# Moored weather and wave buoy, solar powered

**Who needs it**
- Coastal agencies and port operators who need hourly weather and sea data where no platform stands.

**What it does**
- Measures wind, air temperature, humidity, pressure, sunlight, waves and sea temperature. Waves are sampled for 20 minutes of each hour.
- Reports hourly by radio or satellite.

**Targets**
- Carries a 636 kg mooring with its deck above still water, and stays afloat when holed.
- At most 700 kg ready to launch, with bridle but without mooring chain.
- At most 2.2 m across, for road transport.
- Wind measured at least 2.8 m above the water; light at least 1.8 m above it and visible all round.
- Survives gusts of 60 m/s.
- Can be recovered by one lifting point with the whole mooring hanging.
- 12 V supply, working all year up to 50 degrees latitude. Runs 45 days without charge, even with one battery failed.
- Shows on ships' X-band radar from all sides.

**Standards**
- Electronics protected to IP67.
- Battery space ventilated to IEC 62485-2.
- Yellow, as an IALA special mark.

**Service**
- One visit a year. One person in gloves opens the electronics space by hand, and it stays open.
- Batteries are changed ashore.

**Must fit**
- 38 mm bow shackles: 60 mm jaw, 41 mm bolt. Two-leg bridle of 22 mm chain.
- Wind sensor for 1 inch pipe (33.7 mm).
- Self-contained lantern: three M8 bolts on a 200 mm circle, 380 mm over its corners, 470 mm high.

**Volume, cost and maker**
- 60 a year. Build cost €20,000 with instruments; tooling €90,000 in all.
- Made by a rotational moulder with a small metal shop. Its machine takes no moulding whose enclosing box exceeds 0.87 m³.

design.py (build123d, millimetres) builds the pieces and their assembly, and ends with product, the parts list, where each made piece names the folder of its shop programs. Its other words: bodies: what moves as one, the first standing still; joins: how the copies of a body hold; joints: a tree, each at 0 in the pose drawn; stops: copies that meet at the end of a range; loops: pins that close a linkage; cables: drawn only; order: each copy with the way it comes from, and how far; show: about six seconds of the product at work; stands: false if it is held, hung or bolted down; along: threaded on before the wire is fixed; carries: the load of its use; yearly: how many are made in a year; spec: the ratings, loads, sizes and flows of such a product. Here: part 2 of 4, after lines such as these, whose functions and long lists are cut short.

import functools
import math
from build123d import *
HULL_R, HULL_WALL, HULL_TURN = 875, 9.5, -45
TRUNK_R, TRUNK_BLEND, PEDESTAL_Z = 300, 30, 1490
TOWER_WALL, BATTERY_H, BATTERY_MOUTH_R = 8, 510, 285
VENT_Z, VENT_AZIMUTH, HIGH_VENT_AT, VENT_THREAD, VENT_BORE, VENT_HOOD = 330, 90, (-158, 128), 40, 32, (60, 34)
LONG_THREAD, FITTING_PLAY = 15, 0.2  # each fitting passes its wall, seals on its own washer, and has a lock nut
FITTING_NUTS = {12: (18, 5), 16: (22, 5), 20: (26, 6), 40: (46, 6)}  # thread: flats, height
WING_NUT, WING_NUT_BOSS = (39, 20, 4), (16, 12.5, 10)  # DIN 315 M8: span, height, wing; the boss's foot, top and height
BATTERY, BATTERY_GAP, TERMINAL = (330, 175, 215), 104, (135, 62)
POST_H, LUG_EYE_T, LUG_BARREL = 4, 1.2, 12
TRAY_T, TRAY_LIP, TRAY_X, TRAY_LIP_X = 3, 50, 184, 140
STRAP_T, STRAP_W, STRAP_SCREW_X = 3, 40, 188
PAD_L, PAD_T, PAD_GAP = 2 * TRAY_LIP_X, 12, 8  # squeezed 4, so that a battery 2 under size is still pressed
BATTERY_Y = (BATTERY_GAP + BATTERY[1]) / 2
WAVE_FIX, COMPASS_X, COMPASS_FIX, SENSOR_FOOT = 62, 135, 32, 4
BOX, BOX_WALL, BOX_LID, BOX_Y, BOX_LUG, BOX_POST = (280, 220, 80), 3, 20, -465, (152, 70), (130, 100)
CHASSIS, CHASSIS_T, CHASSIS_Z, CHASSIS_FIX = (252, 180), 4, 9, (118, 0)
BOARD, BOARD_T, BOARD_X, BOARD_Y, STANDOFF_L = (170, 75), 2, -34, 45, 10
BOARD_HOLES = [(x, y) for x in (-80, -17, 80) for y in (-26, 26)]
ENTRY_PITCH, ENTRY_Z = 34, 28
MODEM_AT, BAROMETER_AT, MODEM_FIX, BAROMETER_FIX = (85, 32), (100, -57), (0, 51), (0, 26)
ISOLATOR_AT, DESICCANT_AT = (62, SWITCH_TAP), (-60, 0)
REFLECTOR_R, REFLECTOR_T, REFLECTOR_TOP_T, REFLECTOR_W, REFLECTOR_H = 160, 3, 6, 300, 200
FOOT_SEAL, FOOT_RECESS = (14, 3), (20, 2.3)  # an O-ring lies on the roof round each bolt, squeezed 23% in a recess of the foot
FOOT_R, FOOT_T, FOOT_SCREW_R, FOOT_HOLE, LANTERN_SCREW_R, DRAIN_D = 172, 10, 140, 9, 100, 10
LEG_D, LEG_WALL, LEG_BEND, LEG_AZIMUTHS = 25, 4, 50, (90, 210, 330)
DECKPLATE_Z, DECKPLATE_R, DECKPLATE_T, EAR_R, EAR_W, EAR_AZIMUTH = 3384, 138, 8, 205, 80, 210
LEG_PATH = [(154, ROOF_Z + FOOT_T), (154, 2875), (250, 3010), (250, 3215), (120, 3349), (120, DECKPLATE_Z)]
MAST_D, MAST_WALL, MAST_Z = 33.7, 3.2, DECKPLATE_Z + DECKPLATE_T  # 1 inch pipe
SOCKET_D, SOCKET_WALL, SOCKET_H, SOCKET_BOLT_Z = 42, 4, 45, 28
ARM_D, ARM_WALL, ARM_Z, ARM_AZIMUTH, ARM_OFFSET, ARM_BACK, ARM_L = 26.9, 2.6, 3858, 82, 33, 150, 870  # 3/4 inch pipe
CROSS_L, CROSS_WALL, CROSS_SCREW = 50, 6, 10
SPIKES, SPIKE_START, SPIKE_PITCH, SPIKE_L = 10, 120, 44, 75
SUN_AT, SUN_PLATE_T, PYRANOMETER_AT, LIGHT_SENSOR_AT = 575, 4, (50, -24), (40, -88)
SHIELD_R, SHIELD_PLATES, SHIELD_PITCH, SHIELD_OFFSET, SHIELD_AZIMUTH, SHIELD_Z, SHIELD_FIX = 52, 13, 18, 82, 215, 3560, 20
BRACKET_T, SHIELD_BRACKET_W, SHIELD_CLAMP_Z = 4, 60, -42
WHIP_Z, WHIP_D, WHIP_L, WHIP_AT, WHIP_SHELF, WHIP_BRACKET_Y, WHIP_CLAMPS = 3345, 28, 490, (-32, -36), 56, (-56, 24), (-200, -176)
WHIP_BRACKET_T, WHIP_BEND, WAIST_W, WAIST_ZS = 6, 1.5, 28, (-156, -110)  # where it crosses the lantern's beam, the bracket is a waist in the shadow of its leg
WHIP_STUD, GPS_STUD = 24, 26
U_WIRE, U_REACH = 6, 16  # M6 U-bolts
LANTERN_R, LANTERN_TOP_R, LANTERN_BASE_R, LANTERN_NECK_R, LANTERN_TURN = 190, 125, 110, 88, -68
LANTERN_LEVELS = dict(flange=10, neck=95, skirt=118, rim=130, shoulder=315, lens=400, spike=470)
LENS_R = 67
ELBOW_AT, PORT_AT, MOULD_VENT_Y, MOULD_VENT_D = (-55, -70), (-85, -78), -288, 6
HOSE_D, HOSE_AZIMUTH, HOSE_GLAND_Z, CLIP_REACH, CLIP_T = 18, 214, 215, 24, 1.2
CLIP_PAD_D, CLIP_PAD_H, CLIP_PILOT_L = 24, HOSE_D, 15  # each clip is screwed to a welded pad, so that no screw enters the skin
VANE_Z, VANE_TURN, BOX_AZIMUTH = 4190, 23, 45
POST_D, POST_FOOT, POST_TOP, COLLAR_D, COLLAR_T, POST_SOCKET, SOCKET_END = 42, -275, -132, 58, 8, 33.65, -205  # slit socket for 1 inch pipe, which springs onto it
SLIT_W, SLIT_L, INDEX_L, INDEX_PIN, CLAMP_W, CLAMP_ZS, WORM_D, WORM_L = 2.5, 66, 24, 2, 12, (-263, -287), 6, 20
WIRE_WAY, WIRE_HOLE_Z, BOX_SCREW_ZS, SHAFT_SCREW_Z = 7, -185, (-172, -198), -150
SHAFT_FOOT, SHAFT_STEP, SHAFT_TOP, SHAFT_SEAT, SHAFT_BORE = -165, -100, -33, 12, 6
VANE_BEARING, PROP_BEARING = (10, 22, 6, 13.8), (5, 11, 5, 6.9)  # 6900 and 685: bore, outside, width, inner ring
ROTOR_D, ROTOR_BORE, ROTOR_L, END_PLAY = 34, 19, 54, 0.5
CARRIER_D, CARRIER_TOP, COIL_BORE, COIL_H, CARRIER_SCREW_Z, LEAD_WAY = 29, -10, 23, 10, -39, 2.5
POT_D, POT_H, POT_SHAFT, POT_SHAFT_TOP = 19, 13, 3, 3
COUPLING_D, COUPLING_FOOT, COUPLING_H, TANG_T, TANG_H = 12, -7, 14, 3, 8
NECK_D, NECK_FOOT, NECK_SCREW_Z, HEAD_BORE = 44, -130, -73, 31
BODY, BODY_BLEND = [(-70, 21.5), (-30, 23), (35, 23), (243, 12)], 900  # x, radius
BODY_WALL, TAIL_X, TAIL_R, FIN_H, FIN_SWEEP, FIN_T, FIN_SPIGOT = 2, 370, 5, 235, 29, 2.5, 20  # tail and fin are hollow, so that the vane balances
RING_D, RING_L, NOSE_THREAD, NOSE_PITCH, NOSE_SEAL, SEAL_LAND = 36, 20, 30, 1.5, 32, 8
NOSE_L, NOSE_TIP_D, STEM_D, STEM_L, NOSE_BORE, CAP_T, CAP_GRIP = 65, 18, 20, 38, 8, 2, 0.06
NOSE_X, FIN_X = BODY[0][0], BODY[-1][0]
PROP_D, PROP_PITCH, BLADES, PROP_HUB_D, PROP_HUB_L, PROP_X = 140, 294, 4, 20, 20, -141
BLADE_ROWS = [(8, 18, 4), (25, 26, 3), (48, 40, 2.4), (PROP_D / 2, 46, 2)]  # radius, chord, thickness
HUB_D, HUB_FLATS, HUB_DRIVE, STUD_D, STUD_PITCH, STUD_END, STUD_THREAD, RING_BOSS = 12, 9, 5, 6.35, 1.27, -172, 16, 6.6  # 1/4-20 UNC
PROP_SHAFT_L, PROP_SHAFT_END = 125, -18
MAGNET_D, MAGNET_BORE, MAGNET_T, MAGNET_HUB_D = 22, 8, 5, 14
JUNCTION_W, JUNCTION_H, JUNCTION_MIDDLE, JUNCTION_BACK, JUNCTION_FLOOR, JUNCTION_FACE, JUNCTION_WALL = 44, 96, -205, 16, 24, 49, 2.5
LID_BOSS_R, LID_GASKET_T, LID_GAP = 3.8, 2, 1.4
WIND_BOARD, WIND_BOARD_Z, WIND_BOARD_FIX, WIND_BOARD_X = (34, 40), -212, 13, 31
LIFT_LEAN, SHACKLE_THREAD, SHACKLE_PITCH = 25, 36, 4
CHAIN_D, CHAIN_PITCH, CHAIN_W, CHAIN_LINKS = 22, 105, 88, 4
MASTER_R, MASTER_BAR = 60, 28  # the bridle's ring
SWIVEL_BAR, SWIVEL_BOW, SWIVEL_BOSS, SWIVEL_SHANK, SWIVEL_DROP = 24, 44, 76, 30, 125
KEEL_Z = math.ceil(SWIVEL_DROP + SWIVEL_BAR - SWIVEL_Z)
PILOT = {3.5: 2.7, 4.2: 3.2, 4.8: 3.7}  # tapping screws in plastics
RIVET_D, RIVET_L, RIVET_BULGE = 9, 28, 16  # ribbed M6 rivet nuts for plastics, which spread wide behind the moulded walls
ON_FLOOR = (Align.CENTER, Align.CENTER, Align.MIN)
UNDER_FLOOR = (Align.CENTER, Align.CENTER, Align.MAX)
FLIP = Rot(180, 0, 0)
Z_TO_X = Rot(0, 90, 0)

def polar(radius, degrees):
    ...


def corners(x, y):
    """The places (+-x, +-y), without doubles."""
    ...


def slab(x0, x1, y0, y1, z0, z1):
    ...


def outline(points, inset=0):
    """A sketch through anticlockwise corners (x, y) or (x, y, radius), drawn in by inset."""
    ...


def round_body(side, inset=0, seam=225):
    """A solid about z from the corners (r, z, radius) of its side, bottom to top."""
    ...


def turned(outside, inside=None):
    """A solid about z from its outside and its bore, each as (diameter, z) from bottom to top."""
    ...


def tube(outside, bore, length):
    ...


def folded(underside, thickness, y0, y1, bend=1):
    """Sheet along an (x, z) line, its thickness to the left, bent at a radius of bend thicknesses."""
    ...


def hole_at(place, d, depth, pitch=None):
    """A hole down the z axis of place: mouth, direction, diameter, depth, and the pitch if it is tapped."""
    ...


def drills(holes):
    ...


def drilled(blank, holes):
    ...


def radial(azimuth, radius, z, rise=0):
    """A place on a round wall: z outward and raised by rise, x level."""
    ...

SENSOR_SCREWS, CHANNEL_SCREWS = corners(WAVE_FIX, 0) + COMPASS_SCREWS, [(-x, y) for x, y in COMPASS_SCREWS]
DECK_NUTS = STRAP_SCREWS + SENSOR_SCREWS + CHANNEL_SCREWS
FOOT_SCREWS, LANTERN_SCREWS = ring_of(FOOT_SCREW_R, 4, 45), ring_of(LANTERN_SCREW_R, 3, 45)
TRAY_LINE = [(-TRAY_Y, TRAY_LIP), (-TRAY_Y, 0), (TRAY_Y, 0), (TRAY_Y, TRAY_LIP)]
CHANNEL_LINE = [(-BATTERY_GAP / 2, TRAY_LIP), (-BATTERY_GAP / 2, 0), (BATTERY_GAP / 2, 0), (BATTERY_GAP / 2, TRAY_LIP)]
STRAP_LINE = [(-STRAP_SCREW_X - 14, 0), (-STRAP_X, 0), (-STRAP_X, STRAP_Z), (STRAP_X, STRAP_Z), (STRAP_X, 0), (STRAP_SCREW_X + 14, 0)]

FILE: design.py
def make_battery_tray():
    """Its own x runs across the batteries."""
    with BuildPart() as tray:
        add(folded(TRAY_LINE, TRAY_T, -TRAY_LIP_X, TRAY_LIP_X))
        with BuildSketch():
            Rectangle(2 * BATTERY_Y + STRAP_W + 20, 2 * TRAY_X)
            with Locations(*corners(BATTERY_Y, TRAY_X)):
                RectangleRounded(STRAP_W + 20, 40, 8)
        extrude(amount=TRAY_T)
        with Locations(*[(y, x) for x, y in DECK_NUTS]):
            Cylinder(3.5, 4 * TRAY_T, mode=Mode.SUBTRACT)
    return tray.part


def make_battery_channel():
    """The inner stop of both batteries. The sensors stand in it, 5 mm clear of its sides."""
    with BuildPart() as channel:
        add(folded(CHANNEL_LINE, TRAY_T, -TRAY_X, TRAY_X))
        with Locations(*[(y, x) for x, y in SENSOR_SCREWS + CHANNEL_SCREWS]):
            Cylinder(3.5, 4 * TRAY_T, mode=Mode.SUBTRACT)
    return channel.part


def make_battery_strap():
    with BuildPart() as strap:
        add(folded(STRAP_LINE, STRAP_T, -STRAP_W / 2, STRAP_W / 2))
        with Locations(*corners(STRAP_SCREW_X, 0)):
            Cylinder(3.5, 4 * STRAP_T, mode=Mode.SUBTRACT)
    return strap.part


def make_battery_pad():  # one under each strap presses the battery down, and one on each lip of the tray against the channel
    with BuildPart() as pad:
        with BuildSketch():
            RectangleRounded(PAD_L, STRAP_W, 4)
        extrude(amount=PAD_T)
    return pad.part


def make_battery():
    with BuildPart() as battery:
        Box(*BATTERY, align=ON_FLOOR)
        fillet(battery.edges().filter_by(Axis.Z), 8)
        chamfer(battery.faces().sort_by(Axis.Z)[-1].edges(), 3)
        with Locations(*[(x, -TERMINAL[1], BATTERY[2]) for x in (-TERMINAL[0], TERMINAL[0])]):
            Cylinder(10, POST_H, align=ON_FLOOR)
            Cylinder(4, 16, align=ON_FLOOR)
    return battery.part


def make_cable_lug():
    with BuildPart() as lug:
        Cylinder(8, LUG_EYE_T, align=ON_FLOOR)
        Box(14, 7, LUG_EYE_T, align=(Align.MIN, Align.CENTER, Align.MIN))
        with Locations((12 + LUG_BARREL / 2, 0, LUG_BARREL / 4)):
            Cylinder(LUG_BARREL / 4 + 0.5, LUG_BARREL, rotation=(0, 90, 0))
        Cylinder(4.2, 4 * LUG_EYE_T, mode=Mode.SUBTRACT)
    return lug.part


def make_terminal_fuse():
    with BuildPart() as fuse:
        Box(26, 26, 30, align=ON_FLOOR)
        fillet(fuse.edges().filter_by(Axis.Z), 5)
        Cylinder(4, 15, align=ON_FLOOR, mode=Mode.SUBTRACT)
    return fuse.part


def flanged_case(size, fix, foot, hole):
    """A bought instrument: a rounded case on a foot with two or four holes."""
    with BuildPart() as case:
        with BuildSketch():
            RectangleRounded(max(size[0], 2 * fix[0] + 3 * hole), max(size[1], 2 * fix[1] + 3 * hole), 4)
            with Locations(*corners(*fix)):
                Circle(hole / 2, mode=Mode.SUBTRACT)
        extrude(amount=foot)
        with BuildSketch():
            RectangleRounded(*size[:2], 5)
        extrude(amount=size[2])
        chamfer(case.faces().sort_by(Axis.Z)[-1].edges(), 2)
    return case.part


WAVE_SENSOR, COMPASS = (104, 88, 70), (44, 60, 30)
MODEM, BAROMETER = (56, 88, 30), (36, 40, 30)


def make_wave_sensor():
    return flanged_case(WAVE_SENSOR, (WAVE_FIX, 0), SENSOR_FOOT, 7)


def make_compass():
    return flanged_case(COMPASS, (COMPASS_FIX, 0), SENSOR_FOOT, 7)


def make_desiccant():
    with BuildPart() as pack:
        with BuildSketch():
            RectangleRounded(80, 60, 6)
        extrude(amount=-14)
    return pack.part


# ------------------------------------------------------------------------------------------------ electronics
ENTRY_XS = [ENTRY_PITCH * k for k in range(-3, 4)]
ENTRIES = [Pos(x, side * BOX[1] / 2, ENTRY_Z) * Rot(-90 * side, 0, 0) for side in (1, -1) for x in ENTRY_XS]
STANDOFFS = [(BOARD_X + x, side * BOARD_Y + y) for side in (1, -1) for x, y in BOARD_HOLES]
UNIT_SCREWS = [(at[0] + x, at[1] + y) for at, fix in ((MODEM_AT, MODEM_FIX), (BAROMETER_AT, BAROMETER_FIX)) for x, y in corners(*fix)]
CHASSIS_SCREWS = corners(*CHASSIS_FIX)
CHASSIS_TAPS = [hole_at(Pos(x, y, CHASSIS_T), 3, CHASSIS_T + 2, 0.5) for x, y in UNIT_SCREWS]
STANDOFF_D = 4.2


def make_box_base():
    with BuildPart() as base:
        with BuildSketch():
            RectangleRounded(*BOX[:2], 8)
        extrude(amount=BOX[2])
        offset(amount=-BOX_WALL, openings=base.faces().sort_by(Axis.Z)[-1])
        with Locations(*corners(*BOX_POST)):
            Cylinder(8, BOX[2], align=ON_FLOOR)
        with Locations(*CHASSIS_SCREWS):
            Cylinder(6, CHASSIS_Z, align=ON_FLOOR)
        with Locations(*corners(BOX_LUG[0] - 3, BOX_LUG[1])):
            Box(22, 24, 4, align=ON_FLOOR)
        add(drills([*[hole_at(Pos(x, y, BOX[2]), 4, 16) for x, y in corners(*BOX_POST)], *[hole_at(Pos(x, y, CHASSIS_Z), 4, 7.5) for x, y in CHASSIS_SCREWS],
                    *[hole_at(Pos(x, y, 4), 6.6, 5) for x, y in corners(*BOX_LUG)], *[hole_at(entry, 16.3, BOX_WALL + 1) for entry in ENTRIES]]), mode=Mode.SUBTRACT)
    return base.part


def make_box_lid():
    with BuildPart() as lid:
        with BuildSketch():
            RectangleRounded(*BOX[:2], 8)
        extrude(amount=BOX_LID)
        offset(amount=-BOX_WALL, openings=lid.faces().sort_by(Axis.Z)[0])
        with Locations(*corners(*BOX_POST)):
            Cylinder(8, BOX_LID, align=ON_FLOOR)
            Cylinder(2.25, 3 * BOX_LID, mode=Mode.SUBTRACT)
        with Locations(ISOLATOR_AT):
            Cylinder(11, 3 * BOX_LID, mode=Mode.SUBTRACT)
    return lid.part


def make_isolator():
    with BuildPart() as switch:
        add(turned([(22, -28), (22, 0), (40, 0), (40, 4), (30, 8)]))
        with Locations((0, 0, 8)):
            Box(8, 36, 16, align=ON_FLOOR)
    return switch.part


def make_chassis():
    with BuildPart() as chassis:
        with BuildSketch():
            RectangleRounded(*CHASSIS, 10)
            with Locations(*CHASSIS_SCREWS):
                Circle(2.25, mode=Mode.SUBTRACT)
            with Locations(*STANDOFFS):
                Circle(STANDOFF_D / 2, mode=Mode.SUBTRACT)
        extrude(amount=CHASSIS_T)
        add(drills(CHASSIS_TAPS), mode=Mode.SUBTRACT)
    return chassis.part


def bare_board(size, holes):
    with BuildPart() as board:
        with BuildSketch():
            Rectangle(*size)
            with Locations(*holes):
                Circle(1.6, mode=Mode.SUBTRACT)
        extrude(amount=BOARD_T)
    return board.part


def make_logger_board():
    return bare_board(BOARD, BOARD_HOLES)


def make_regulator_board():
    return bare_board(BOARD, BOARD_HOLES)


def make_modem():
    return flanged_case(MODEM, MODEM_FIX, 2, 3.4)


def make_barometer():
    return flanged_case(BAROMETER, BAROMETER_FIX, 2, 3.4)


def reflector_disc(hole, thickness):
    with BuildPart() as disc:
        with BuildSketch():
            Circle(REFLECTOR_R)
            with Locations(*FOOT_SCREWS):
                Circle(hole / 2, mode=Mode.SUBTRACT)
        extrude(amount=thickness)
    return disc.part


def make_reflector_top():  # also the backing plate of the mast's foot
    return reflector_disc(FOOT_HOLE, REFLECTOR_TOP_T)


def make_reflector_floor():  # its holes let the foot's nuts, their springs and the socket through
    return reflector_disc(26, REFLECTOR_T)


def make_reflector_vane():
    with BuildPart() as vane:
        with BuildSketch():
            Rectangle(REFLECTOR_W, REFLECTOR_H)
            Rectangle(REFLECTOR_T + 0.2, REFLECTOR_H, align=(Align.CENTER, Align.MIN), mode=Mode.SUBTRACT)
        extrude(amount=REFLECTOR_T)
    return vane.part


def gland(thread, bore, flats, height, reach=8):
    with BuildPart() as body:
        add(turned([(thread, -reach), (thread, 0), (flats + 4, 0), (flats + 4, 1), (flats - 4, 1), (flats - 4, 5.5), (flats + 2, 5.5), (flats + 2, height - 6), (flats - 4, height)],
                   [(bore, -reach), (bore, height)]))
        with BuildSketch(Plane.XY.offset(1)):
            RegularPolygon(flats / 2, 6, major_radius=False)
            Circle(bore / 2, mode=Mode.SUBTRACT)
        extrude(amount=3.5)
    return body.part


def make_vent():
    """Four windows under a hood."""
    (hood, top), neck = VENT_HOOD, VENT_BORE + 5
    with BuildPart() as vent:
        add(turned([(VENT_THREAD, -LONG_THREAD), (VENT_THREAD, 0), (hood - 6, 0), (hood - 6, 3), (neck, 3), (neck, top - 3)], [(VENT_BORE, -LONG_THREAD), (VENT_BORE, top - 3)]))
        with Locations(*[Pos(0, 0, top - 3) * Rot(0, 0, turn) for turn in (0, 90)]):
            Box(hood, 16, 14, align=UNDER_FLOOR, mode=Mode.SUBTRACT)
        add(turned([(hood, 10), (hood, top - 4), (hood - 8, top)], [(hood - 4, 10), (hood - 4, top - 5), (hood - 8, top - 3), (0, top - 3), (0, top)]))
    return vent.part


def make_hole_plug():
    return turned([(MOULD_VENT_D - 1, -TOWER_WALL), (MOULD_VENT_D + 0.08, 1 - TOWER_WALL), (MOULD_VENT_D + 0.08, 0), (12, 0), (12, 1.5), (8, 3)])


def bent_fitting(thread, path, d, radius):
    """A bulkhead fitting whose body follows a bent line."""
    with BuildPart() as fitting:
        with BuildLine() as line:
            FilletPolyline(*path, radius=radius)
        with BuildSketch():
            Circle(d / 2)
        sweep(path=line.line)
        add(turned([(thread, -LONG_THREAD), (thread, 0), (thread + 7, 0), (thread + 7, 6)]))
    return fitting.part


ELBOW_PATH, PORT_PATH = [(0, 0, 0), (0, 0, 22), (0, 34, 22)], [(0, 0, 0), (0, 0, 20), (-30, 0, 20), (-30, 26, 20)]


# ------------------------------------------------------------------------------------------------ lantern guard and mast
FOOT_TAPS = [hole_at(Pos(x, y, FOOT_T), 8, FOOT_T + 3, 1.25) for x, y in LANTERN_SCREWS]
FOOT_HOLES = FOOT_TAPS + [hole_at(Pos(x, y, FOOT_T), FOOT_HOLE, FOOT_T + 3) for x, y in FOOT_SCREWS]
MAST_L = VANE_Z + SOCKET_END - MAST_Z


def make_mast_foot():
    with BuildPart() as foot:
        with BuildSketch():
            Circle(FOOT_R)
            with Locations(*[polar(LEG_PATH[0][0], azimuth) for azimuth in LEG_AZIMUTHS]):  # the welded legs vent downward, out of the rain
                Circle(DRAIN_D / 2, mode=Mode.SUBTRACT)
        extrude(amount=FOOT_T)
        add(drills(FOOT_HOLES), mode=Mode.SUBTRACT)
        with Locations(*FOOT_SCREWS):
            Cylinder(FOOT_RECESS[0] / 2, FOOT_RECESS[1], align=ON_FLOOR, mode=Mode.SUBTRACT)
    return foot.part


def make_guard_leg():
    with BuildPart() as leg:
        with BuildLine(Plane.XZ) as path:
            FilletPolyline(*LEG_PATH, radius=LEG_BEND)
        with BuildSketch(Plane((LEG_PATH[0][0], 0, LEG_PATH[0][1]))):
            Circle(LEG_D / 2)
            Circle(LEG_D / 2 - LEG_WALL, mode=Mode.SUBTRACT)
        sweep(path=path.line)
    return leg.part


def make_mast_plate():
    with BuildPart() as plate:
        with BuildSketch():
            Circle(DECKPLATE_R)
            with Locations(Rot(0, 0, EAR_AZIMUTH) * Pos(EAR_R / 2, 0)):
                SlotCenterToCenter(EAR_R, EAR_W)
            with Locations(polar(EAR_R, EAR_AZIMUTH)):
                Circle(6.5, mode=Mode.SUBTRACT)
            Circle(DRAIN_D / 2, mode=Mode.SUBTRACT)  # drains the mast
        extrude(amount=DECKPLATE_T)
    return plate.part


def cross_hole(d):
    return [hole_at(radial(0, d / 2, SOCKET_BOLT_Z), 6.2, d + 1)]


def make_mast_socket():
    return drilled(tube(SOCKET_D, SOCKET_D - 2 * SOCKET_WALL, SOCKET_H), cross_hole(SOCKET_D))


def make_mast():
    return drilled(tube(MAST_D, MAST_D - 2 * MAST_WALL, MAST_L), cross_hole(MAST_D))


def make_cross_arm():
    return tube(ARM_D, ARM_D - 2 * ARM_WALL, ARM_L)


def make_arm_plug():
    bore = ARM_D - 2 * ARM_WALL
    return turned([(bore - 2, -14), (bore + 0.05, -12), (bore + 0.05, 0), (ARM_D, 0), (ARM_D, 2), (ARM_D - 4, 4)], [(bore - 4, -14), (bore - 4, 1), (0, 1), (0, 4)])


# The crossover's two set screws, each at the top of its thread
CROSS_SCREWS = [radial(90, MAST_D / 2 + CROSS_SCREW, 0), Pos(0, -ARM_OFFSET) * radial(270, ARM_D / 2 + CROSS_SCREW, 0)]


def make_crossover():
    with BuildPart() as cross:
        Cylinder(MAST_D / 2 + CROSS_WALL, CROSS_L)
        with Locations((0, -ARM_OFFSET)):
            Cylinder(ARM_D / 2 + CROSS_WALL, CROSS_L + 14, rotation=(0, 90, 0))
        with Locations(*CROSS_SCREWS):
            Cylinder(8, CROSS_SCREW, align=UNDER_FLOOR)
            Cylinder(4, CROSS_SCREW + 2, align=UNDER_FLOOR, mode=Mode.SUBTRACT)
        Cylinder(MAST_D / 2 + 0.05, CROSS_L, mode=Mode.SUBTRACT)
        with Locations((0, -ARM_OFFSET)):
            Cylinder(ARM_D / 2 + 0.05, CROSS_L + 14, rotation=(0, 90, 0), mode=Mode.SUBTRACT)
    return cross.part


def make_bird_spike():
    with BuildPart() as tie:
        with BuildSketch(Plane.YZ):
            Circle(ARM_D / 2 + 1.4)
            with Locations((0, ARM_D / 2 + 3)):
                Rectangle(7, 6)
            Rectangle(1.5, ARM_D / 2 + SPIKE_L, align=(Align.CENTER, Align.MIN))
            Circle(ARM_D / 2, mode=Mode.SUBTRACT)
        extrude(amount=2.4, both=True)
    return tie.part


def u_span(pipe):
    return (pipe + U_WIRE) / 2


def u_bolt(pipe):
    """Round a pipe along x; its legs stand up along z."""
    span, top = u_span(pipe), pipe / 2 + U_REACH
    with BuildPart() as bolt:
        with BuildLine(Plane.YZ) as path:
            Line((-span, top), (-span, 0))
            ThreePointArc((-span, 0), (0, -span), (span, 0))
            Line((span, 0), (span, top))
        with BuildSketch(Plane((0, -span, top))):
            Circle(U_WIRE / 2)
        sweep(path=path.line)
    return bolt.part


SHIELD_LINE = [(MAST_D / 2 + BRACKET_T, SHIELD_CLAMP_Z - 14), (MAST_D / 2 + BRACKET_T, -BRACKET_T), (SHIELD_OFFSET + 32, -BRACKET_T)]
WHIP_LINE = [(LEG_D / 2 + WHIP_BRACKET_T, WHIP_CLAMPS[0] - 12), (LEG_D / 2 + WHIP_BRACKET_T, 0), (-WHIP_SHELF, 0)]


def make_shield_bracket():
    with BuildPart() as bracket:
        add(folded(SHIELD_LINE, BRACKET_T, -SHIELD_BRACKET_W / 2, SHIELD_BRACKET_W / 2))
        fillet(bracket.edges().filter_by(Axis.Z).group_by(Axis.X)[-1], 20)
        with Locations((SHIELD_OFFSET, 0)):
            Cylinder(7, 20, mode=Mode.SUBTRACT)
            with Locations(*corners(0, SHIELD_FIX)):
                Cylinder(2.75, 20, mode=Mode.SUBTRACT)
        with Locations(*[(MAST_D / 2, y, SHIELD_CLAMP_Z) for _, y in corners(0, u_span(MAST_D))]):
            Cylinder(3.3, 20, rotation=(0, 90, 0), mode=Mode.SUBTRACT)
    return bracket.part


def make_whip_bracket():
    (left, right), (low, high), half = WHIP_BRACKET_Y, WAIST_ZS, WAIST_W / 2
    foot, shoulder = WHIP_LINE[0][1], low - right + half
    face = outline([(-right, foot), (right, foot), (right, shoulder), (half, low, 10), (half, 1), (left, 1), (left, high + 80), (-half, high, 10), (-half, low, 10), (-right, shoulder)])
    with BuildPart() as bracket:
        add(folded(WHIP_LINE, WHIP_BRACKET_T, left, right, WHIP_BEND))
        with BuildSketch(Plane.YZ):
            add(face)
        extrude(amount=WHIP_SHELF + 1, both=True, mode=Mode.INTERSECT)
        fillet(bracket.edges().filter_by(Axis.Z).group_by(Axis.X)[0], 10)
        with Locations(WHIP_AT):
            Cylinder(6.5, 20, mode=Mode.SUBTRACT)
        with Locations(*[(LEG_D / 2, y, z) for z in WHIP_CLAMPS for _, y in corners(0, u_span(LEG_D))]):
            Cylinder(3.3, 20, rotation=(0, 90, 0), mode=Mode.SUBTRACT)
    return bracket.part


def make_sun_plate():
    shape = outline([(-14, -30, 6), (24, -60, 10), (24, -104, 14), (56, -104, 14), (76, -40, 10), (76, 6, 10), (14, 28, 6), (-14, 28, 6)])
    with BuildPart() as plate:
        with BuildSketch():
            add(shape)
            with Locations(*corners(0, u_span(ARM_D))):
                Circle(3.3, mode=Mode.SUBTRACT)
            with Locations(PYRANOMETER_AT, LIGHT_SENSOR_AT):
                Circle(2.75, mode=Mode.SUBTRACT)
        extrude(amount=SUN_PLATE_T)
    return plate.part


def make_pyranometer():
    with BuildPart() as sensor:
        add(turned([(44, 0), (44, 14), (76, 16), (76, 20), (54, 38), (32, 40)], [(5, 0), (5, 12), (0, 12), (0, 40)]))
        with Locations((0, 0, 38)):
            Sphere(15)
    return sensor.part


def make_light_sensor():
    return turned([(26, 0), (26, 24), (22, 28)], [(5, 0), (5, 12), (0, 12), (0, 28)])


def make_radiation_shield():
    """Stacked saucers on a core that holds the air probe."""
    side = [(60, 0), (60, 10)]
    for k in range(SHIELD_PLATES):
        z = 10 + k * SHIELD_PITCH
        side += [(40, z), (40, z + 11), (2 * SHIELD_R - 16, z + 11), (2 * SHIELD_R - 3, z + 3), (2 * SHIELD_R, z + 4), (2 * SHIELD_R - 14, z + 14), (40, z + 14)][bool(k):]
    return drilled(turned([(12, -22), (12, 0)] + side), [hole_at(Pos(0, y) * FLIP, 5, 9.9) for _, y in corners(0, SHIELD_FIX)])


def make_whip():
    return turned([(12, -WHIP_STUD), (12, 0), (WHIP_D + 8, 0), (WHIP_D + 8, 30), (WHIP_D, 34), (WHIP_D, WHIP_L - 36), (WHIP_D + 4, WHIP_L - 36), (WHIP_D + 4, WHIP_L - 6), (WHIP_D - 8, WHIP_L)])


def make_gps_antenna():
    with BuildPart() as puck:
        add(round_body([(36, 0, 1), (33, 26, 16)]))
        Cylinder(6, GPS_STUD, align=UNDER_FLOOR)
    return puck.part


def lantern_shell(inset):
    level = LANTERN_LEVELS
    with BuildPart() as shell:
        for radius, z in ((LANTERN_R - 45, level["neck"] + inset), (LANTERN_R, level["skirt"] + inset), (LANTERN_R, level["rim"]), (LANTERN_TOP_R, level["shoulder"] - inset)):
            with BuildSketch(Plane.XY.offset(z)):
                RegularPolygon(radius - 1.3 * inset, 6, rotation=LANTERN_TURN)
        loft(ruled=True)
        with Locations((0, 0, level["flange"] if inset else 0)):
            Cylinder(LANTERN_NECK_R - inset, level["rim"] - 20, align=ON_FLOOR)
    return shell.part


def make_lantern_body():
    outside, inside = lantern_shell(0), lantern_shell(4)
    with BuildPart() as body:
        add(outside)
        Cylinder(LANTERN_BASE_R, LANTERN_LEVELS["flange"], align=ON_FLOOR)
        with Locations((*polar(LANTERN_R - 45, LANTERN_TURN + 28), LANTERN_LEVELS["neck"] - 6)):  # breather
            Cylinder(12, 22, align=ON_FLOOR)
        add(inside, mode=Mode.SUBTRACT)
        add(drills([hole_at(Pos(0, 0, LANTERN_LEVELS["shoulder"]), 12, 6), *[hole_at(Pos(x, y) * FLIP, 9, 12) for x, y in LANTERN_SCREWS]]), mode=Mode.SUBTRACT)
    return body.part


def make_lantern_cells():
    """Five by six cells on each of the six sloping faces."""
    low, high, flats = LANTERN_LEVELS["rim"], LANTERN_LEVELS["shoulder"], math.cos(math.radians(30))
    lean = math.atan2((LANTERN_R - LANTERN_TOP_R) * flats, high - low)
    slant = (high - low) / math.cos(lean)

    def spot(u, v):
        return (u / 5 - 0.5) * (LANTERN_R - 36 - (LANTERN_R - LANTERN_TOP_R - 4) * v / 6), 14 + (slant - 28) * v / 6

    faces = [Plane(radial(LANTERN_TURN + 30 + 60 * k, LANTERN_R * flats, low, math.degrees(lean))) for k in range(6)]
    with BuildPart() as cells:
        with BuildSketch(*faces):
            for u in range(5):
                for v in range(6):
                    Polygon(spot(u + 0.08, v + 0.07), spot(u + 0.92, v + 0.07), spot(u + 0.92, v + 0.93), spot(u + 0.08, v + 0.93), align=None)
        extrude(amount=1)
    return cells.part


def make_lantern_lens():
    foot, top, tip = LANTERN_LEVELS["shoulder"], LANTERN_LEVELS["lens"], LANTERN_LEVELS["spike"]
    return turned([(2 * LENS_R + 8, foot), (2 * LENS_R + 8, foot + 8), (2 * LENS_R, foot + 10), (2 * LENS_R - 4, top - 8), (2 * LENS_R - 20, top), (10, top + 6), (3, tip)],
                  [(2 * LENS_R - 10, foot), (2 * LENS_R - 14, top - 10), (0, top - 4), (0, tip)])


def make_lantern_leds():
    foot = LANTERN_LEVELS["shoulder"]
    return turned([(24, foot), (24, foot + 28), (46, foot + 28), (46, foot + 58), (30, foot + 62)])


def make_lantern_battery():
    with BuildPart() as battery:
        with Locations((0, 0, LANTERN_LEVELS["flange"])):
            Box(130, 95, 160, align=ON_FLOOR)
    return battery.part


CLIP_PAD = [(CLIP_PAD_D, 0), (CLIP_PAD_D, CLIP_PAD_H - 2), (CLIP_PAD_D - 4, CLIP_PAD_H)]
CLIP_LOOP = (-CLIP_REACH, CLIP_T - HOSE_D / 2)  # it hangs beside the pad, and keeps the hose on the skin


def make_clip_pad():
    return drilled(turned(CLIP_PAD), [hole_at(Pos(0, 0, CLIP_PAD_H), PILOT[4.8], CLIP_PILOT_L)])


def make_hose_clip():
    with BuildPart() as clip:
        with BuildSketch(Plane.XZ):
            with Locations(CLIP_LOOP):
                Circle(HOSE_D / 2 + CLIP_T)
            with Locations((-CLIP_REACH, 0)):
                Rectangle(CLIP_REACH + 8, 2 * CLIP_T, align=Align.MIN)
            with Locations(CLIP_LOOP):
                Circle(HOSE_D / 2, mode=Mode.SUBTRACT)
        extrude(amount=7.5, both=True)
        Cylinder(2.65, 8, mode=Mode.SUBTRACT)
    return clip.part


def make_sea_probe():
    return turned([(HOSE_D - 6, -45), (HOSE_D, -42), (HOSE_D, 30)])


# ------------------------------------------------------------------------------------------------ wind sensor (bought)
# Round parts are given as outside and bore, (diameter, z) from the bottom up.
ROTOR_TOP = SHAFT_STEP + ROTOR_L
CARRIER_FOOT, LEAD_Z = ROTOR_TOP + END_PLAY, CARRIER_TOP - POT_H - 4
POST = ([(POST_D, POST_FOOT), (POST_D, POST_TOP - COLLAR_T), (COLLAR_D, POST_TOP - COLLAR_T), (COLLAR_D, POST_TOP - 2), (COLLAR_D - 4, POST_TOP)],
        [(POST_SOCKET + 1, POST_FOOT), (POST_SOCKET, POST_FOOT + 0.5), (POST_SOCKET, SOCKET_END), (WIRE_WAY, SOCKET_END), (WIRE_WAY, SHAFT_FOOT),
         (SHAFT_SEAT, SHAFT_FOOT), (SHAFT_SEAT, POST_TOP - 0.5), (SHAFT_SEAT + 1, POST_TOP)])
POST_HOLES = [hole_at(radial(0, POST_D / 2, WIRE_HOLE_Z), WIRE_WAY, POST_D / 2 - 1), *[hole_at(radial(0, POST_D / 2, z), 3, 9, 0.5) for z in BOX_SCREW_ZS],
              hole_at(radial(180, POST_D / 2, SHAFT_SCREW_Z), 4, (POST_D - SHAFT_SEAT) / 2 + 2, 0.7)]
INDEX_RING = ([(POST_D, 0), (POST_D, INDEX_L)], [(POST_SOCKET + 1, 0), (POST_SOCKET, 0.5), (POST_SOCKET, INDEX_L)])
WORM = Pos(1 - WORM_L / 2, POST_D / 2 + WORM_D / 2 + 1.3) * Rot(0, -90, 0)  # across the slit
INDEX_R = (POST_D + POST_SOCKET) / 4
INDEX_HOLE = hole_at(Pos(0, INDEX_R, INDEX_L), INDEX_PIN - 0.05, 6)
VANE_SHAFT = ([(SHAFT_SEAT - 1, SHAFT_FOOT), (SHAFT_SEAT, SHAFT_FOOT + 0.5), (SHAFT_SEAT, SHAFT_STEP), (VANE_BEARING[0], SHAFT_STEP),
               (VANE_BEARING[0], SHAFT_TOP - 0.5), (VANE_BEARING[0] - 1, SHAFT_TOP)], [(SHAFT_BORE, SHAFT_FOOT), (SHAFT_BORE, SHAFT_TOP)])


def seat(bearing, z, way, depth=None):
    """A bearing's seat from its chamfered mouth at z inward."""
    d = bearing[1]
    return [(d + 0.8, z), (d, z + 0.4 * way), (d, z + way * (depth or bearing[2]))]


ROTOR = ([(ROTOR_D, SHAFT_STEP), (ROTOR_D, ROTOR_TOP - 0.6), (ROTOR_D - 1.2, ROTOR_TOP)],
         [*seat(VANE_BEARING, SHAFT_STEP, 1), (ROTOR_BORE, SHAFT_STEP + VANE_BEARING[2]), (ROTOR_BORE, ROTOR_TOP - VANE_BEARING[2]), *seat(VANE_BEARING, ROTOR_TOP, -1)[::-1]])
ROTOR_HOLE = hole_at(radial(0, ROTOR_D / 2, NECK_SCREW_Z), 3, (ROTOR_D - ROTOR_BORE) / 2 + 1, 0.5)
CARRIER = ([(13, CARRIER_FOOT), (13, CARRIER_FOOT + 1), (CARRIER_D, CARRIER_FOOT + 1), (CARRIER_D, CARRIER_TOP - COIL_H), (COIL_BORE, CARRIER_TOP - COIL_H),
            (COIL_BORE, CARRIER_TOP - 0.4), (COIL_BORE - 0.8, CARRIER_TOP)],
           [(VANE_BEARING[0] + 0.8, CARRIER_FOOT), (VANE_BEARING[0] + 0.05, CARRIER_FOOT + 0.4), (VANE_BEARING[0] + 0.05, SHAFT_TOP), (8, SHAFT_TOP),
            (8, CARRIER_TOP - POT_H), (POT_D, CARRIER_TOP - POT_H), (POT_D, CARRIER_TOP)])
CARRIER_SCREWS = [radial(azimuth, VANE_BEARING[0] / 2 + 6, CARRIER_SCREW_Z) for azimuth in (0, 90)]
CARRIER_HOLES = [*[hole_at(radial(azimuth, CARRIER_D / 2, CARRIER_SCREW_Z), 3, CARRIER_D / 2 - 3, 0.5) for azimuth in (0, 90)],
                 hole_at(radial(225, CARRIER_D / 2, LEAD_Z), LEAD_WAY, CARRIER_D / 2 - 2)]  # the last for the coil's leads
COUPLING_TOP = COUPLING_FOOT + COUPLING_H
COUPLING = ([(COUPLING_D, COUPLING_FOOT), (COUPLING_D, COUPLING_TOP + TANG_H - 0.5), (COUPLING_D - 1, COUPLING_TOP + TANG_H)],
            [(POT_SHAFT + 0.05, COUPLING_FOOT), (POT_SHAFT + 0.05, POT_SHAFT_TOP + 1), (0, POT_SHAFT_TOP + 1), (0, COUPLING_TOP + TANG_H)])
COUPLING_SCREW = radial(0, POT_SHAFT / 2 + 4, COUPLING_FOOT + 5)
COUPLING_HOLE = hole_at(radial(0, COUPLING_D / 2, COUPLING_FOOT + 5), 3, COUPLING_D / 2, 0.5)

# Pieces on the propeller's axis are built along z, which is the sensor's x.
NOSE_TIP, STEM_END = NOSE_X - NOSE_L, NOSE_X + STEM_L
NOSE_RING = ([(RING_D, NOSE_X), (RING_D, NOSE_X + RING_L - 0.5), (RING_D - 1, NOSE_X + RING_L)],
             [(NOSE_SEAL + 1.1, NOSE_X), (NOSE_SEAL + 0.1, NOSE_X + 1.5), (NOSE_SEAL + 0.1, NOSE_X + SEAL_LAND + 1), (NOSE_THREAD, NOSE_X + SEAL_LAND + 1), (NOSE_THREAD, NOSE_X + RING_L)])
O_RING, O_GROOVE = (29, 1.5), (29.6, NOSE_X + 3, 2)  # groove: root, start, width
NOSE_RELIEF = (NOSE_THREAD - 2.4, NOSE_X + SEAL_LAND, 3)
NOSE_CONE = ([(NOSE_TIP_D, NOSE_TIP), (28, NOSE_TIP + 15), (36, NOSE_TIP + 34), (41, NOSE_TIP + 52), (2 * BODY[0][1], NOSE_X), (NOSE_SEAL, NOSE_X),
              (NOSE_SEAL, NOSE_X + SEAL_LAND), (NOSE_THREAD, NOSE_X + SEAL_LAND), (NOSE_THREAD, NOSE_X + RING_L - 1), (NOSE_THREAD - 2, NOSE_X + RING_L),
              (STEM_D, NOSE_X + RING_L), (STEM_D, STEM_END)],
             [*seat(PROP_BEARING, NOSE_TIP, 1, PROP_BEARING[2] + CAP_T), (NOSE_BORE, NOSE_TIP + PROP_BEARING[2] + CAP_T), (NOSE_BORE, STEM_END - PROP_BEARING[2]),
              *seat(PROP_BEARING, STEM_END, -1)[::-1]])
DUST_CAP = ([(PROP_BEARING[1] + CAP_GRIP, NOSE_TIP), (PROP_BEARING[1] + CAP_GRIP, NOSE_TIP + CAP_T)], [(RING_BOSS + 0.9, NOSE_TIP), (RING_BOSS + 0.9, NOSE_TIP + CAP_T)])
SHAFT_NOSE = PROP_SHAFT_END - PROP_SHAFT_L
STUD_ROOT = PROP_X - HUB_DRIVE
PROP_HUB = ([(STUD_D - 1.6, STUD_END), (STUD_D, STUD_END + 0.8), (STUD_D, STUD_ROOT), (HUB_D, STUD_ROOT), (HUB_D, NOSE_TIP - 1), (RING_BOSS, NOSE_TIP - 1), (RING_BOSS, NOSE_TIP + CAP_T)],
            [(0, STUD_END), (0, SHAFT_NOSE), (PROP_BEARING[0] + 0.05, SHAFT_NOSE), (PROP_BEARING[0] + 0.05, NOSE_TIP + CAP_T)])
MAGNET_FOOT = PROP_SHAFT_END - MAGNET_T

MAGNET_HUB = ([(RING_BOSS, STEM_END + END_PLAY), (RING_BOSS, STEM_END + 1.5), (MAGNET_HUB_D, STEM_END + 1.5), (MAGNET_HUB_D, MAGNET_FOOT),
               (MAGNET_BORE - 0.05, MAGNET_FOOT), (MAGNET_BORE - 0.05, PROP_SHAFT_END)], [(PROP_BEARING[0] + 0.05, STEM_END + END_PLAY), (PROP_BEARING[0] + 0.05, PROP_SHAFT_END)])
MAGNET_SCREW = radial(0, PROP_BEARING[0] / 2 + 4, MAGNET_FOOT - 3.7)
MAGNET_HOLE = hole_at(radial(0, MAGNET_HUB_D / 2, MAGNET_FOOT - 3.7), 3, MAGNET_HUB_D / 2, 0.5)


def make_post():
    with BuildPart() as post:
        add(turned(*POST))
        with BuildSketch(Plane.XZ):  # the slit, which also takes the index pin
            with Locations((0, POST_FOOT)):
                SlotOverall(2 * SLIT_L, SLIT_W, rotation=90)
        extrude(amount=-POST_D, mode=Mode.SUBTRACT)
        add(drills(POST_HOLES), mode=Mode.SUBTRACT)
    return post.part


def make_index_ring():
    with BuildPart() as ring:
        add(turned(*INDEX_RING))
        add(slab(-SLIT_W / 2, SLIT_W / 2, -POST_D, 0, -1, INDEX_L + 1), mode=Mode.SUBTRACT)
        add(drills([INDEX_HOLE]), mode=Mode.SUBTRACT)
    return ring.part


def make_band_clamp():
    with BuildPart() as clamp:
        Cylinder(POST_D / 2 + 0.8, CLAMP_W)
        with Locations(WORM):
            Cylinder(WORM_D / 2 + 1.2, WORM_L - 2, align=UNDER_FLOOR)
            Cylinder(WORM_D / 2, WORM_L + 1, align=UNDER_FLOOR, mode=Mode.SUBTRACT)
        Cylinder(POST_D / 2, CLAMP_W + 1, mode=Mode.SUBTRACT)
    return clamp.part


def make_clamp_worm():
    with BuildPart() as worm:
        add(turned(shank(WORM_D, WORM_L)))
        add(hexagon(7, 5))
    return worm.part


def make_vane_shaft():
    return turned(*VANE_SHAFT)


def make_rotor():
    return drilled(turned(*ROTOR), [ROTOR_HOLE])


def make_carrier():
    """The coil's leads lie in a groove, clear of the turning housing."""
    with BuildPart() as carrier:
        add(turned(*CARRIER))
        with Locations(radial(225, CARRIER_D / 2, CARRIER_TOP - COIL_H)):
            Box(LEAD_WAY + 0.5, CARRIER_TOP - COIL_H - LEAD_Z + 2, LEAD_WAY, align=(Align.CENTER, Align.MAX, Align.MAX), mode=Mode.SUBTRACT)
        add(drills(CARRIER_HOLES), mode=Mode.SUBTRACT)
    return carrier.part


def make_bearing_spacer():  # between the inner rings, so that no thrust of fitting passes the balls
    return tube(VANE_BEARING[3] - 0.8, VANE_BEARING[0] + 0.1, ROTOR_L - 2 * VANE_BEARING[2])


def make_potentiometer():
    return turned([(POT_D, 0), (POT_D, POT_H)], [(0, 0), (0, 3), (POT_SHAFT + 0.06, 3), (POT_SHAFT + 0.06, POT_H)])


def make_coupling():
    with BuildPart() as coupling:
        add(turned(*COUPLING))
        with Locations(*[(x, 0, COUPLING_TOP) for x, _ in corners((COUPLING_D + TANG_T) / 2, 0)]):
            Box(COUPLING_D, 2 * COUPLING_D, TANG_H + 1, align=ON_FLOOR, mode=Mode.SUBTRACT)
        add(drills([COUPLING_HOLE]), mode=Mode.SUBTRACT)
    return coupling.part


def make_housing():
    with BuildPart() as hollow:
        with BuildSketch():
            Polygon((NECK_D / 2 + 2, 0), (NECK_D / 2 + 2, BODY[2][1] - BODY_WALL), (FIN_X - FIN_SPIGOT, BODY[-1][1] - BODY_WALL), (FIN_X, BODY[-1][1] - BODY_WALL), (FIN_X, 0), align=None)
        revolve(axis=Axis.X)
    with BuildPart() as housing:
        with BuildSketch():
            with BuildLine():
                FilletPolyline(*BODY, radius=BODY_BLEND)
                Polyline(BODY[-1], (FIN_X, 0), (NOSE_X, 0), BODY[0])
            make_face()
        revolve(axis=Axis.X)
        Cylinder(NECK_D / 2, -NECK_FOOT, align=UNDER_FLOOR)
        add(hollow.part, mode=Mode.SUBTRACT)
        with Locations((0, 0, ROTOR_TOP)):
            Cylinder(ROTOR_D / 2 + 0.15, -NECK_FOOT, align=UNDER_FLOOR, mode=Mode.SUBTRACT)
            Cylinder(HEAD_BORE / 2, COUPLING_TOP + 1 - ROTOR_TOP, align=ON_FLOOR, mode=Mode.SUBTRACT)
        Box(TANG_T + 0.3, COUPLING_D + 1, COUPLING_TOP + TANG_H + 1.5, align=ON_FLOOR, mode=Mode.SUBTRACT)  # drives the potentiometer
        with Locations(Pos(NOSE_X, 0) * Z_TO_X):
            Cylinder(RING_D / 2 + 0.1, RING_L, align=ON_FLOOR, mode=Mode.SUBTRACT)
            Cylinder(NOSE_THREAD / 2 - 0.5, -NOSE_X - 6, align=ON_FLOOR, mode=Mode.SUBTRACT)
        add(drills([hole_at(radial(0, NECK_D / 2, NECK_SCREW_Z), 3.3, 6)]), mode=Mode.SUBTRACT)
    return housing.part


def make_fin():
    root = BODY[-1][1]
    blade = outline([(FIN_X, -root + 2), (FIN_X + FIN_SWEEP, -FIN_H / 2, 4), (TAIL_X, -FIN_H / 2, 3), (TAIL_X, FIN_H / 2, 3), (FIN_X + FIN_SWEEP, FIN_H / 2, 4), (FIN_X, root - 2)])
    spigot = 2 * (root - BODY_WALL) - 0.2
    mouth = FIN_X - FIN_SPIGOT + 2
    cone = turned([(spigot - 1, mouth), (spigot, mouth + 1), (spigot, FIN_X), (2 * root, FIN_X), (2 * TAIL_R, TAIL_X)])
    hollow = turned([(spigot - 2 * BODY_WALL, mouth), (spigot - 2 * BODY_WALL, FIN_X + FIN_SWEEP), (2 * (TAIL_R - BODY_WALL), TAIL_X - 2 * BODY_WALL)])
    with BuildPart() as fin:
        with BuildSketch(Plane.XZ):
            add(blade)
        extrude(amount=FIN_T / 2, both=True)
        add(cone.moved(Z_TO_X))
        add(hollow.moved(Z_TO_X), mode=Mode.SUBTRACT)
    return fin.part


def make_nose_ring():
    return turned(*NOSE_RING)


def make_nose_cone():
    grooves = [tube(NOSE_SEAL + 1, root, width).moved(Pos(0, 0, start)) for root, start, width in (O_GROOVE, NOSE_RELIEF)]
    with BuildPart() as cone:
        add(turned(*NOSE_CONE))
        add(grooves, mode=Mode.SUBTRACT)
    return cone.part


def make_dust_cap():
    return turned(*DUST_CAP)


def make_propeller_hub():
    with BuildPart() as hub:
        add(turned(*PROP_HUB))
        with Locations(*[(x, 0, PROP_X) for x, _ in corners((HUB_D + HUB_FLATS) / 2, 0)]):
            Box(HUB_D, 2 * HUB_D, HUB_DRIVE, align=UNDER_FLOOR, mode=Mode.SUBTRACT)
    return hub.part


def make_magnet_hub():
    return drilled(turned(*MAGNET_HUB), [MAGNET_HOLE])


def make_propeller():
    """Each section lies on the helix of the pitch, so that one turn passes 294 mm of air."""
    front = PROP_X - PROP_HUB_L
    with BuildPart() as blade:
        for radius, chord, thickness in BLADE_ROWS:
            with BuildSketch(Plane((radius, 0, PROP_X - PROP_HUB_L / 2), x_dir=(0, 1, 0), z_dir=(1, 0, 0))):
                SlotOverall(chord, thickness, rotation=math.degrees(math.atan2(PROP_PITCH, 2 * math.pi * radius)))
        loft()
    with BuildPart() as propeller:
        add(turned([(PROP_HUB_D - 5, front), (PROP_HUB_D, front + 3), (PROP_HUB_D, PROP_X)]))
        with PolarLocations(0, BLADES):
            add(blade.part)
        with Locations((0, 0, PROP_X)):
            Cylinder(STUD_D / 2 + 0.15, 2 * PROP_HUB_L + 2, mode=Mode.SUBTRACT)
        with BuildSketch(Plane.XY.offset(PROP_X)):
            Circle(HUB_D / 2 + 0.15)
            Rectangle(HUB_FLATS + 0.2, 2 * HUB_D, mode=Mode.INTERSECT)
        extrude(amount=-HUB_DRIVE, mode=Mode.SUBTRACT)
    return propeller.part


# The junction box: x across, y up from its middle, z out from the post's axis.
LID_SCREWS = corners(JUNCTION_W / 2 - 4.5, JUNCTION_H / 2 - 4.5)
WIND_BOARD_SCREWS = corners(WIND_BOARD_FIX, 0)
JUNCTION_TAPS = [*[hole_at(Pos(x, y, JUNCTION_FACE), 3, 11, 0.5) for x, y in LID_SCREWS],
                 *[hole_at(Pos(x, WIND_BOARD_Z - JUNCTION_MIDDLE, WIND_BOARD_X), 3, 8.5, 0.5) for x, _ in WIND_BOARD_SCREWS]]
JUNCTION_GLAND = Pos(0, -JUNCTION_H / 2, (JUNCTION_FLOOR + JUNCTION_FACE) / 2) * Rot(90, 0, 0)


def make_junction_box():
    with BuildPart() as box:
        with BuildSketch(Plane.XY.offset(JUNCTION_FLOOR - JUNCTION_WALL)):
            RectangleRounded(JUNCTION_W, JUNCTION_H, 5)
        extrude(amount=JUNCTION_FACE - JUNCTION_FLOOR + JUNCTION_WALL)
        offset(amount=-JUNCTION_WALL, openings=box.faces().sort_by(Axis.Z)[-1])
        add(slab(-12, 12, -JUNCTION_H / 2 + 8, JUNCTION_H / 2 - 4, JUNCTION_BACK, JUNCTION_FLOOR - 1))  # saddle
        Cylinder(POST_D / 2, JUNCTION_H, rotation=(90, 0, 0), mode=Mode.SUBTRACT)
        with Locations(*[(x, y, JUNCTION_FLOOR - 1) for x, y in LID_SCREWS]):
            Cylinder(LID_BOSS_R, JUNCTION_FACE - JUNCTION_FLOOR + 1, align=ON_FLOOR)
        with Locations(*[(x, WIND_BOARD_Z - JUNCTION_MIDDLE, JUNCTION_FLOOR - 1) for x, _ in WIND_BOARD_SCREWS]):
            Cylinder(3.5, WIND_BOARD_X - JUNCTION_FLOOR + 1, align=ON_FLOOR)
        add(drills([*JUNCTION_TAPS, *[hole_at(Pos(0, z - JUNCTION_MIDDLE, JUNCTION_FLOOR), 3.3, 6) for z in BOX_SCREW_ZS],
                    hole_at(Pos(0, WIRE_HOLE_Z - JUNCTION_MIDDLE, JUNCTION_FLOOR), WIRE_WAY, 6), hole_at(JUNCTION_GLAND, 12.3, JUNCTION_WALL + 1)]), mode=Mode.SUBTRACT)
    return box.part


def make_junction_gasket():
    with BuildSketch() as opening:
        Rectangle(JUNCTION_W - 2 * JUNCTION_WALL - 1, JUNCTION_H - 2 * JUNCTION_WALL - 1)
        chamfer(opening.vertices(), 2 * LID_BOSS_R + 1)
    with BuildPart() as gasket:
        with BuildSketch():
            RectangleRounded(JUNCTION_W, JUNCTION_H, 5)
            add(opening.sketch, mode=Mode.SUBTRACT)
            with Locations(*LID_SCREWS):
                Circle(1.5, mode=Mode.SUBTRACT)
        extrude(amount=LID_GASKET_T)
    return gasket.part


def make_junction_lid():
    with BuildPart() as lid:
        with BuildSketch():
            RectangleRounded(JUNCTION_W, JUNCTION_H, 5)
        extrude(amount=JUNCTION_WALL)
        chamfer(lid.faces().sort_by(Axis.Z)[-1].edges(), 0.8)
        with Locations(*LID_SCREWS):
            Cylinder(1.65, 4 * JUNCTION_WALL, mode=Mode.SUBTRACT)
    return lid.part


def make_wind_board():
    return bare_board(WIND_BOARD, WIND_BOARD_SCREWS)


# ------------------------------------------------------------------------------------------------ mooring hardware (bought)
def shackle_cheek(bar, jaw, **_):
    return jaw / 2 + bar + 2


def shackle_bow(bar, jaw, bolt, length, bow, eye, **_):
    """Its bolt lies along y, and its bow hangs down."""
    leg, radius, centre = (jaw + bar) / 2 + 1, (bow + bar) / 2, bow / 2 - bolt / 2 - length
    touch = math.degrees(math.atan2(-centre, leg) - math.acos(radius / math.hypot(leg, centre)))
    y, z = polar(radius, touch)
    with BuildPart() as shackle:
        with BuildLine(Plane.YZ) as path:
            Line((leg, 0), (y, centre + z))
            ThreePointArc((y, centre + z), (0, centre - radius), (-y, centre + z))
            Line((-y, centre + z), (-leg, 0))
        with BuildSketch(Plane((0, leg, 0), z_dir=(0, y - leg, centre + z))):
            Circle(bar / 2)
        sweep(path=path.line)
        with Locations((0, leg, 0), (0, -leg, 0)):
            add(round_body([(eye / 2, -bar / 2 - 1, 9), (eye / 2, bar / 2 + 1, 9)]), rotation=(90, 0, 0))
        Cylinder(bolt / 2 + 0.5, 4 * bow, rotation=(90, 0, 0), mode=Mode.SUBTRACT)
        with Locations(*[Rot(turn, 0, 0) * Pos(0, 0, shackle_cheek(bar, jaw)) for turn in (90, -90)]):  # seats of head and nut
            Cylinder(eye / 2 - 4, bar, align=ON_FLOOR, mode=Mode.SUBTRACT)
    return shackle.part


SHACKLE_NUT, SHACKLE_TAIL = 26, 46


def shackle_bolt(bolt, flats, **shackle):
    cheek = shackle_cheek(**shackle)
    with BuildPart() as pin:
        add(turned([(SHACKLE_THREAD - 4, -cheek - SHACKLE_TAIL), (SHACKLE_THREAD, -cheek - SHACKLE_TAIL + 2), (SHACKLE_THREAD, 2 - cheek), (bolt, 2 - cheek), (bolt, cheek)]))
        add(hexagon(flats, 22).moved(Pos(0, 0, cheek)))
        with Locations((0, 0, -cheek - SHACKLE_NUT - 8)):
            Cylinder(4, 2 * bolt, rotation=(90, 0, 0), mode=Mode.SUBTRACT)
    return pin.part


def make_split_pin():
    """Its two legs are spread beyond the bolt."""
    with BuildPart() as pin:
        Cylinder(3.9, SHACKLE_THREAD + 2, align=UNDER_FLOOR)
        with Locations(*[Pos(0, 0, -SHACKLE_THREAD - 0.5) * Rot(0, 0, turn) * Rot(22, 0, 0) for turn in (0, 180)]):
            Cylinder(3.7, 11, 180, align=(Align.CENTER, Align.MIN, Align.MAX))
        with Locations((0, 0, 7)):
            Torus(5.5, 2.2, rotation=(90, 0, 0))
        Cylinder(3.2, 2, align=ON_FLOOR)
    return pin.part


def loop_of_bar(bar, inside, width):
    """A closed link in the xz plane; the inside of its upper end is the origin."""
    r = (width - bar) / 2
    top, bottom = bar / 2 - r, r - inside - bar / 2
    with BuildPart() as link:
        with BuildLine(Plane.XZ) as path:
            ThreePointArc((r, top), (0, top + r), (-r, top))
            Line((-r, top), (-r, bottom))
            ThreePointArc((-r, bottom), (0, bottom - r), (r, bottom))
            Line((r, bottom), (r, top))
        with BuildSketch(Plane((r, 0, top))):
            Circle(bar / 2)
        sweep(path=path.line)
    return link.part


def make_bridle_leg():
    link = loop_of_bar(CHAIN_D, CHAIN_PITCH, CHAIN_W).solid()
    return Part([link.moved(Location((0, 0, -k * (CHAIN_PITCH - 0.01)), (0, 0, 90 * (k % 2)))) for k in range(CHAIN_LINKS)])


def make_master_ring():
    with BuildPart() as ring:
        Torus(MASTER_R + MASTER_BAR / 2, MASTER_BAR / 2, rotation=(90, 0, 0))
    return ring.part


def swivel_bow():
    """A bow in the yz plane over a boss that stands on z = 0."""
    r = SWIVEL_BOW + SWIVEL_BAR / 2
    spring = SWIVEL_DROP - SWIVEL_BOW
    with BuildPart() as bow:
        with BuildLine(Plane.YZ) as path:
            FilletPolyline((r, spring), (r, 16), (-r, 16), (-r, spring), radius=SWIVEL_BAR + 8)
            ThreePointArc((-r, spring), (0, spring + r), (r, spring))
        with BuildSketch(Plane((0, r, spring))):
            Circle(SWIVEL_BAR / 2)
        sweep(path=path.line)
        Cylinder(SWIVEL_BOSS / 2, 32, align=ON_FLOOR)
    return bow.part


def make_swivel_body():
    return drilled(swivel_bow(), [hole_at(Pos(0, 0, 32), SWIVEL_SHANK + 0.2, 33)])


def make_swivel_eye():
    bow = swivel_bow()
    with BuildPart() as eye_:
        add(bow.moved(Pos(0, 0, -0.3) * FLIP))
        add(turned([(SWIVEL_SHANK, -2), (SWIVEL_SHANK, 32), (50, 32), (50, 50), (42, 54)]))
    return eye_.part


# ------------------------------------------------------------------------------------------------ standard parts
CAP_HEADS = {4: (7, 4), 5: (8.5, 5), 6: (10, 6)}
WASHERS = {6: (6.4, 12, 1.6), 8: (8.4, 16, 1.6)}
SEALED_WASHERS, SEALED_T, BONDED_SEAL = {6: 20, 8: 24}, 2, (14, 8.7, 1)
PAN_HEADS = {3: (5.6, 2.4), 4: (8, 3.1)}
LOCK_NUTS = {4: (7, 3.2, 5), 6: (10, 5.2, 7), 8: (13, 6.8, 9.2), 12: (18, 10.8, 14.4)}


def hexagon(flats, height, bore=0):
    crown = turned([(flats, 0), (1.16 * flats, 0.06 * flats), (1.16 * flats, height - 0.06 * flats), (flats, height)], [(bore, 0), (bore, height)])
    with BuildPart() as prism:
        with BuildSketch():
            RegularPolygon(flats / 2, 6, major_radius=False)
        extrude(amount=height)
        add(crown, mode=Mode.INTERSECT)
    return prism.part


def shank(d, length):
    return [(0.8 * d, -length), (d, 0.1 * d - length), (d, 0)]


def with_socket(screw, flats, top, depth):
    with BuildPart() as finished:
        add(screw)
        with BuildSketch(Plane.XY.offset(top)):
            RegularPolygon(flats / 2, 6, major_radius=False)
        extrude(amount=-depth, mode=Mode.SUBTRACT)
    return finished.part


def with_cross(screw, d, top):
    with BuildPart() as finished:
        add(screw)
        with BuildSketch(Plane.XY.offset(top)):
            Rectangle(0.9 * d, 0.2 * d)
            Rectangle(0.2 * d, 0.9 * d)
        extrude(amount=-0.35 * d, mode=Mode.SUBTRACT)
    return finished.part


@functools.cache
def cap_screw(d, length):
    head, height = CAP_HEADS[d]
    return with_socket(turned(shank(d, length) + [(head, 0), (head, 0.9 * height), (0.9 * head, height)]), 0.78 * d, height, 0.55 * height)


@functools.cache
def set_screw(d, length):
    return with_socket(turned(shank(d, length)), d / 2, 0, 0.39 * length)


@functools.cache
def pan_screw(d, length, pointed=True):
    tip = [(0.2 * d, -length), (d, 0.8 * d - length), (d, 0)] if pointed else shank(d, length)
    head, height = (1.9 * d, 0.83 * d) if pointed else PAN_HEADS[d]
    return with_cross(turned(tip + [(head, 0), (head, 0.5 * height), (0.62 * head, height)]), d, height)


@functools.cache
def sunk_screw(d, length):
    return with_cross(turned([(0.1 * d, -length), (d, 1.2 * d - length), (d, -d / 2), (2 * d, 0)]), d, 0)


@functools.cache
def hex_bolt(d, length):
    with BuildPart() as bolt:
        add(turned(shank(d, length)))
        add(hexagon(LOCK_NUTS[d][0], {8: 5.3, 12: 7.5}[d]))
    return bolt.part


@functools.cache
def lock_nut(d):
    flats, height, overall = LOCK_NUTS[d]
    with BuildPart() as nut:
        add(hexagon(flats, height, d))
        add(turned([(0.94 * flats, height), (0.8 * flats, overall)], [(d, height), (d, overall)]))
    return nut.part


@functools.cache
def washer(d, thickness=None):
    bore, outside, usual = WASHERS[d]
    return tube(outside, bore, thickness or usual)


@functools.cache
def fitting_nut(thread):
    return hexagon(*FITTING_NUTS[thread], thread)


def disc_spring(outside, bore, thickness, height):
    return turned([(outside, 0), (outside, thickness)], [(bore, height - thickness), (bore, height)])


def make_wing_nut():
    (span, height, wing), (foot, top, boss) = WING_NUT, WING_NUT_BOSS
    ear = outline([(top / 2 - 1, 1), (span / 2, boss - 2, 4), (span / 2, height, 5), (top / 2 + 3, height, 4), (top / 2 - 1, boss)])
    with BuildPart() as nut:
        with BuildSketch(Plane.XZ):
            add(ear)
            mirror(about=Plane.YZ)
        extrude(amount=wing / 2, both=True)
        add(turned([(foot, 0), (top, boss)], [(8, 0), (8, boss)]))
    return nut.part


def bearing_rings(bore, outside, width, inner):
    return tube(inner, bore, width), tube(outside, inner + 0.1, width)


def o_ring(bore, cord):
    with BuildPart() as ring:
        Torus((bore + cord) / 2, cord / 2)
    return ring.part


def sealed_washer(d):
    """A steel washer with a rubber face, which seals against wall and head."""
    return tube(SEALED_WASHERS[d], WASHERS[d][0], SEALED_T)


def rivet_nut(grip):
    """Closed at its far end, and bulged behind a wall of that thickness; its thread lies beyond the bulge."""
    return turned([(RIVET_D - 1, -RIVET_L), (RIVET_D, 1 - RIVET_L), (RIVET_D, -grip - 2), (RIVET_BULGE, -grip - 1.5), (RIVET_BULGE, -grip), (RIVET_D, -grip), (RIVET_D, 0)],
                  [(0, -RIVET_L), (0, 2 - RIVET_L), (6, 2 - RIVET_L), (6, -grip - 3), (7, -grip - 3), (7, 0)])


# ------------------------------------------------------------------------------------------------ places
BUOY = Pos(0, 0, KEEL_Z)
HULL = BUOY * Rot(0, 0, HULL_TURN)
PEDESTAL = BUOY * Pos(0, 0, PEDESTAL_Z)
TRAY = PEDESTAL * Pos(0, 0, TRAY_T)
CHANNEL = TRAY * Pos(0, 0, TRAY_T)
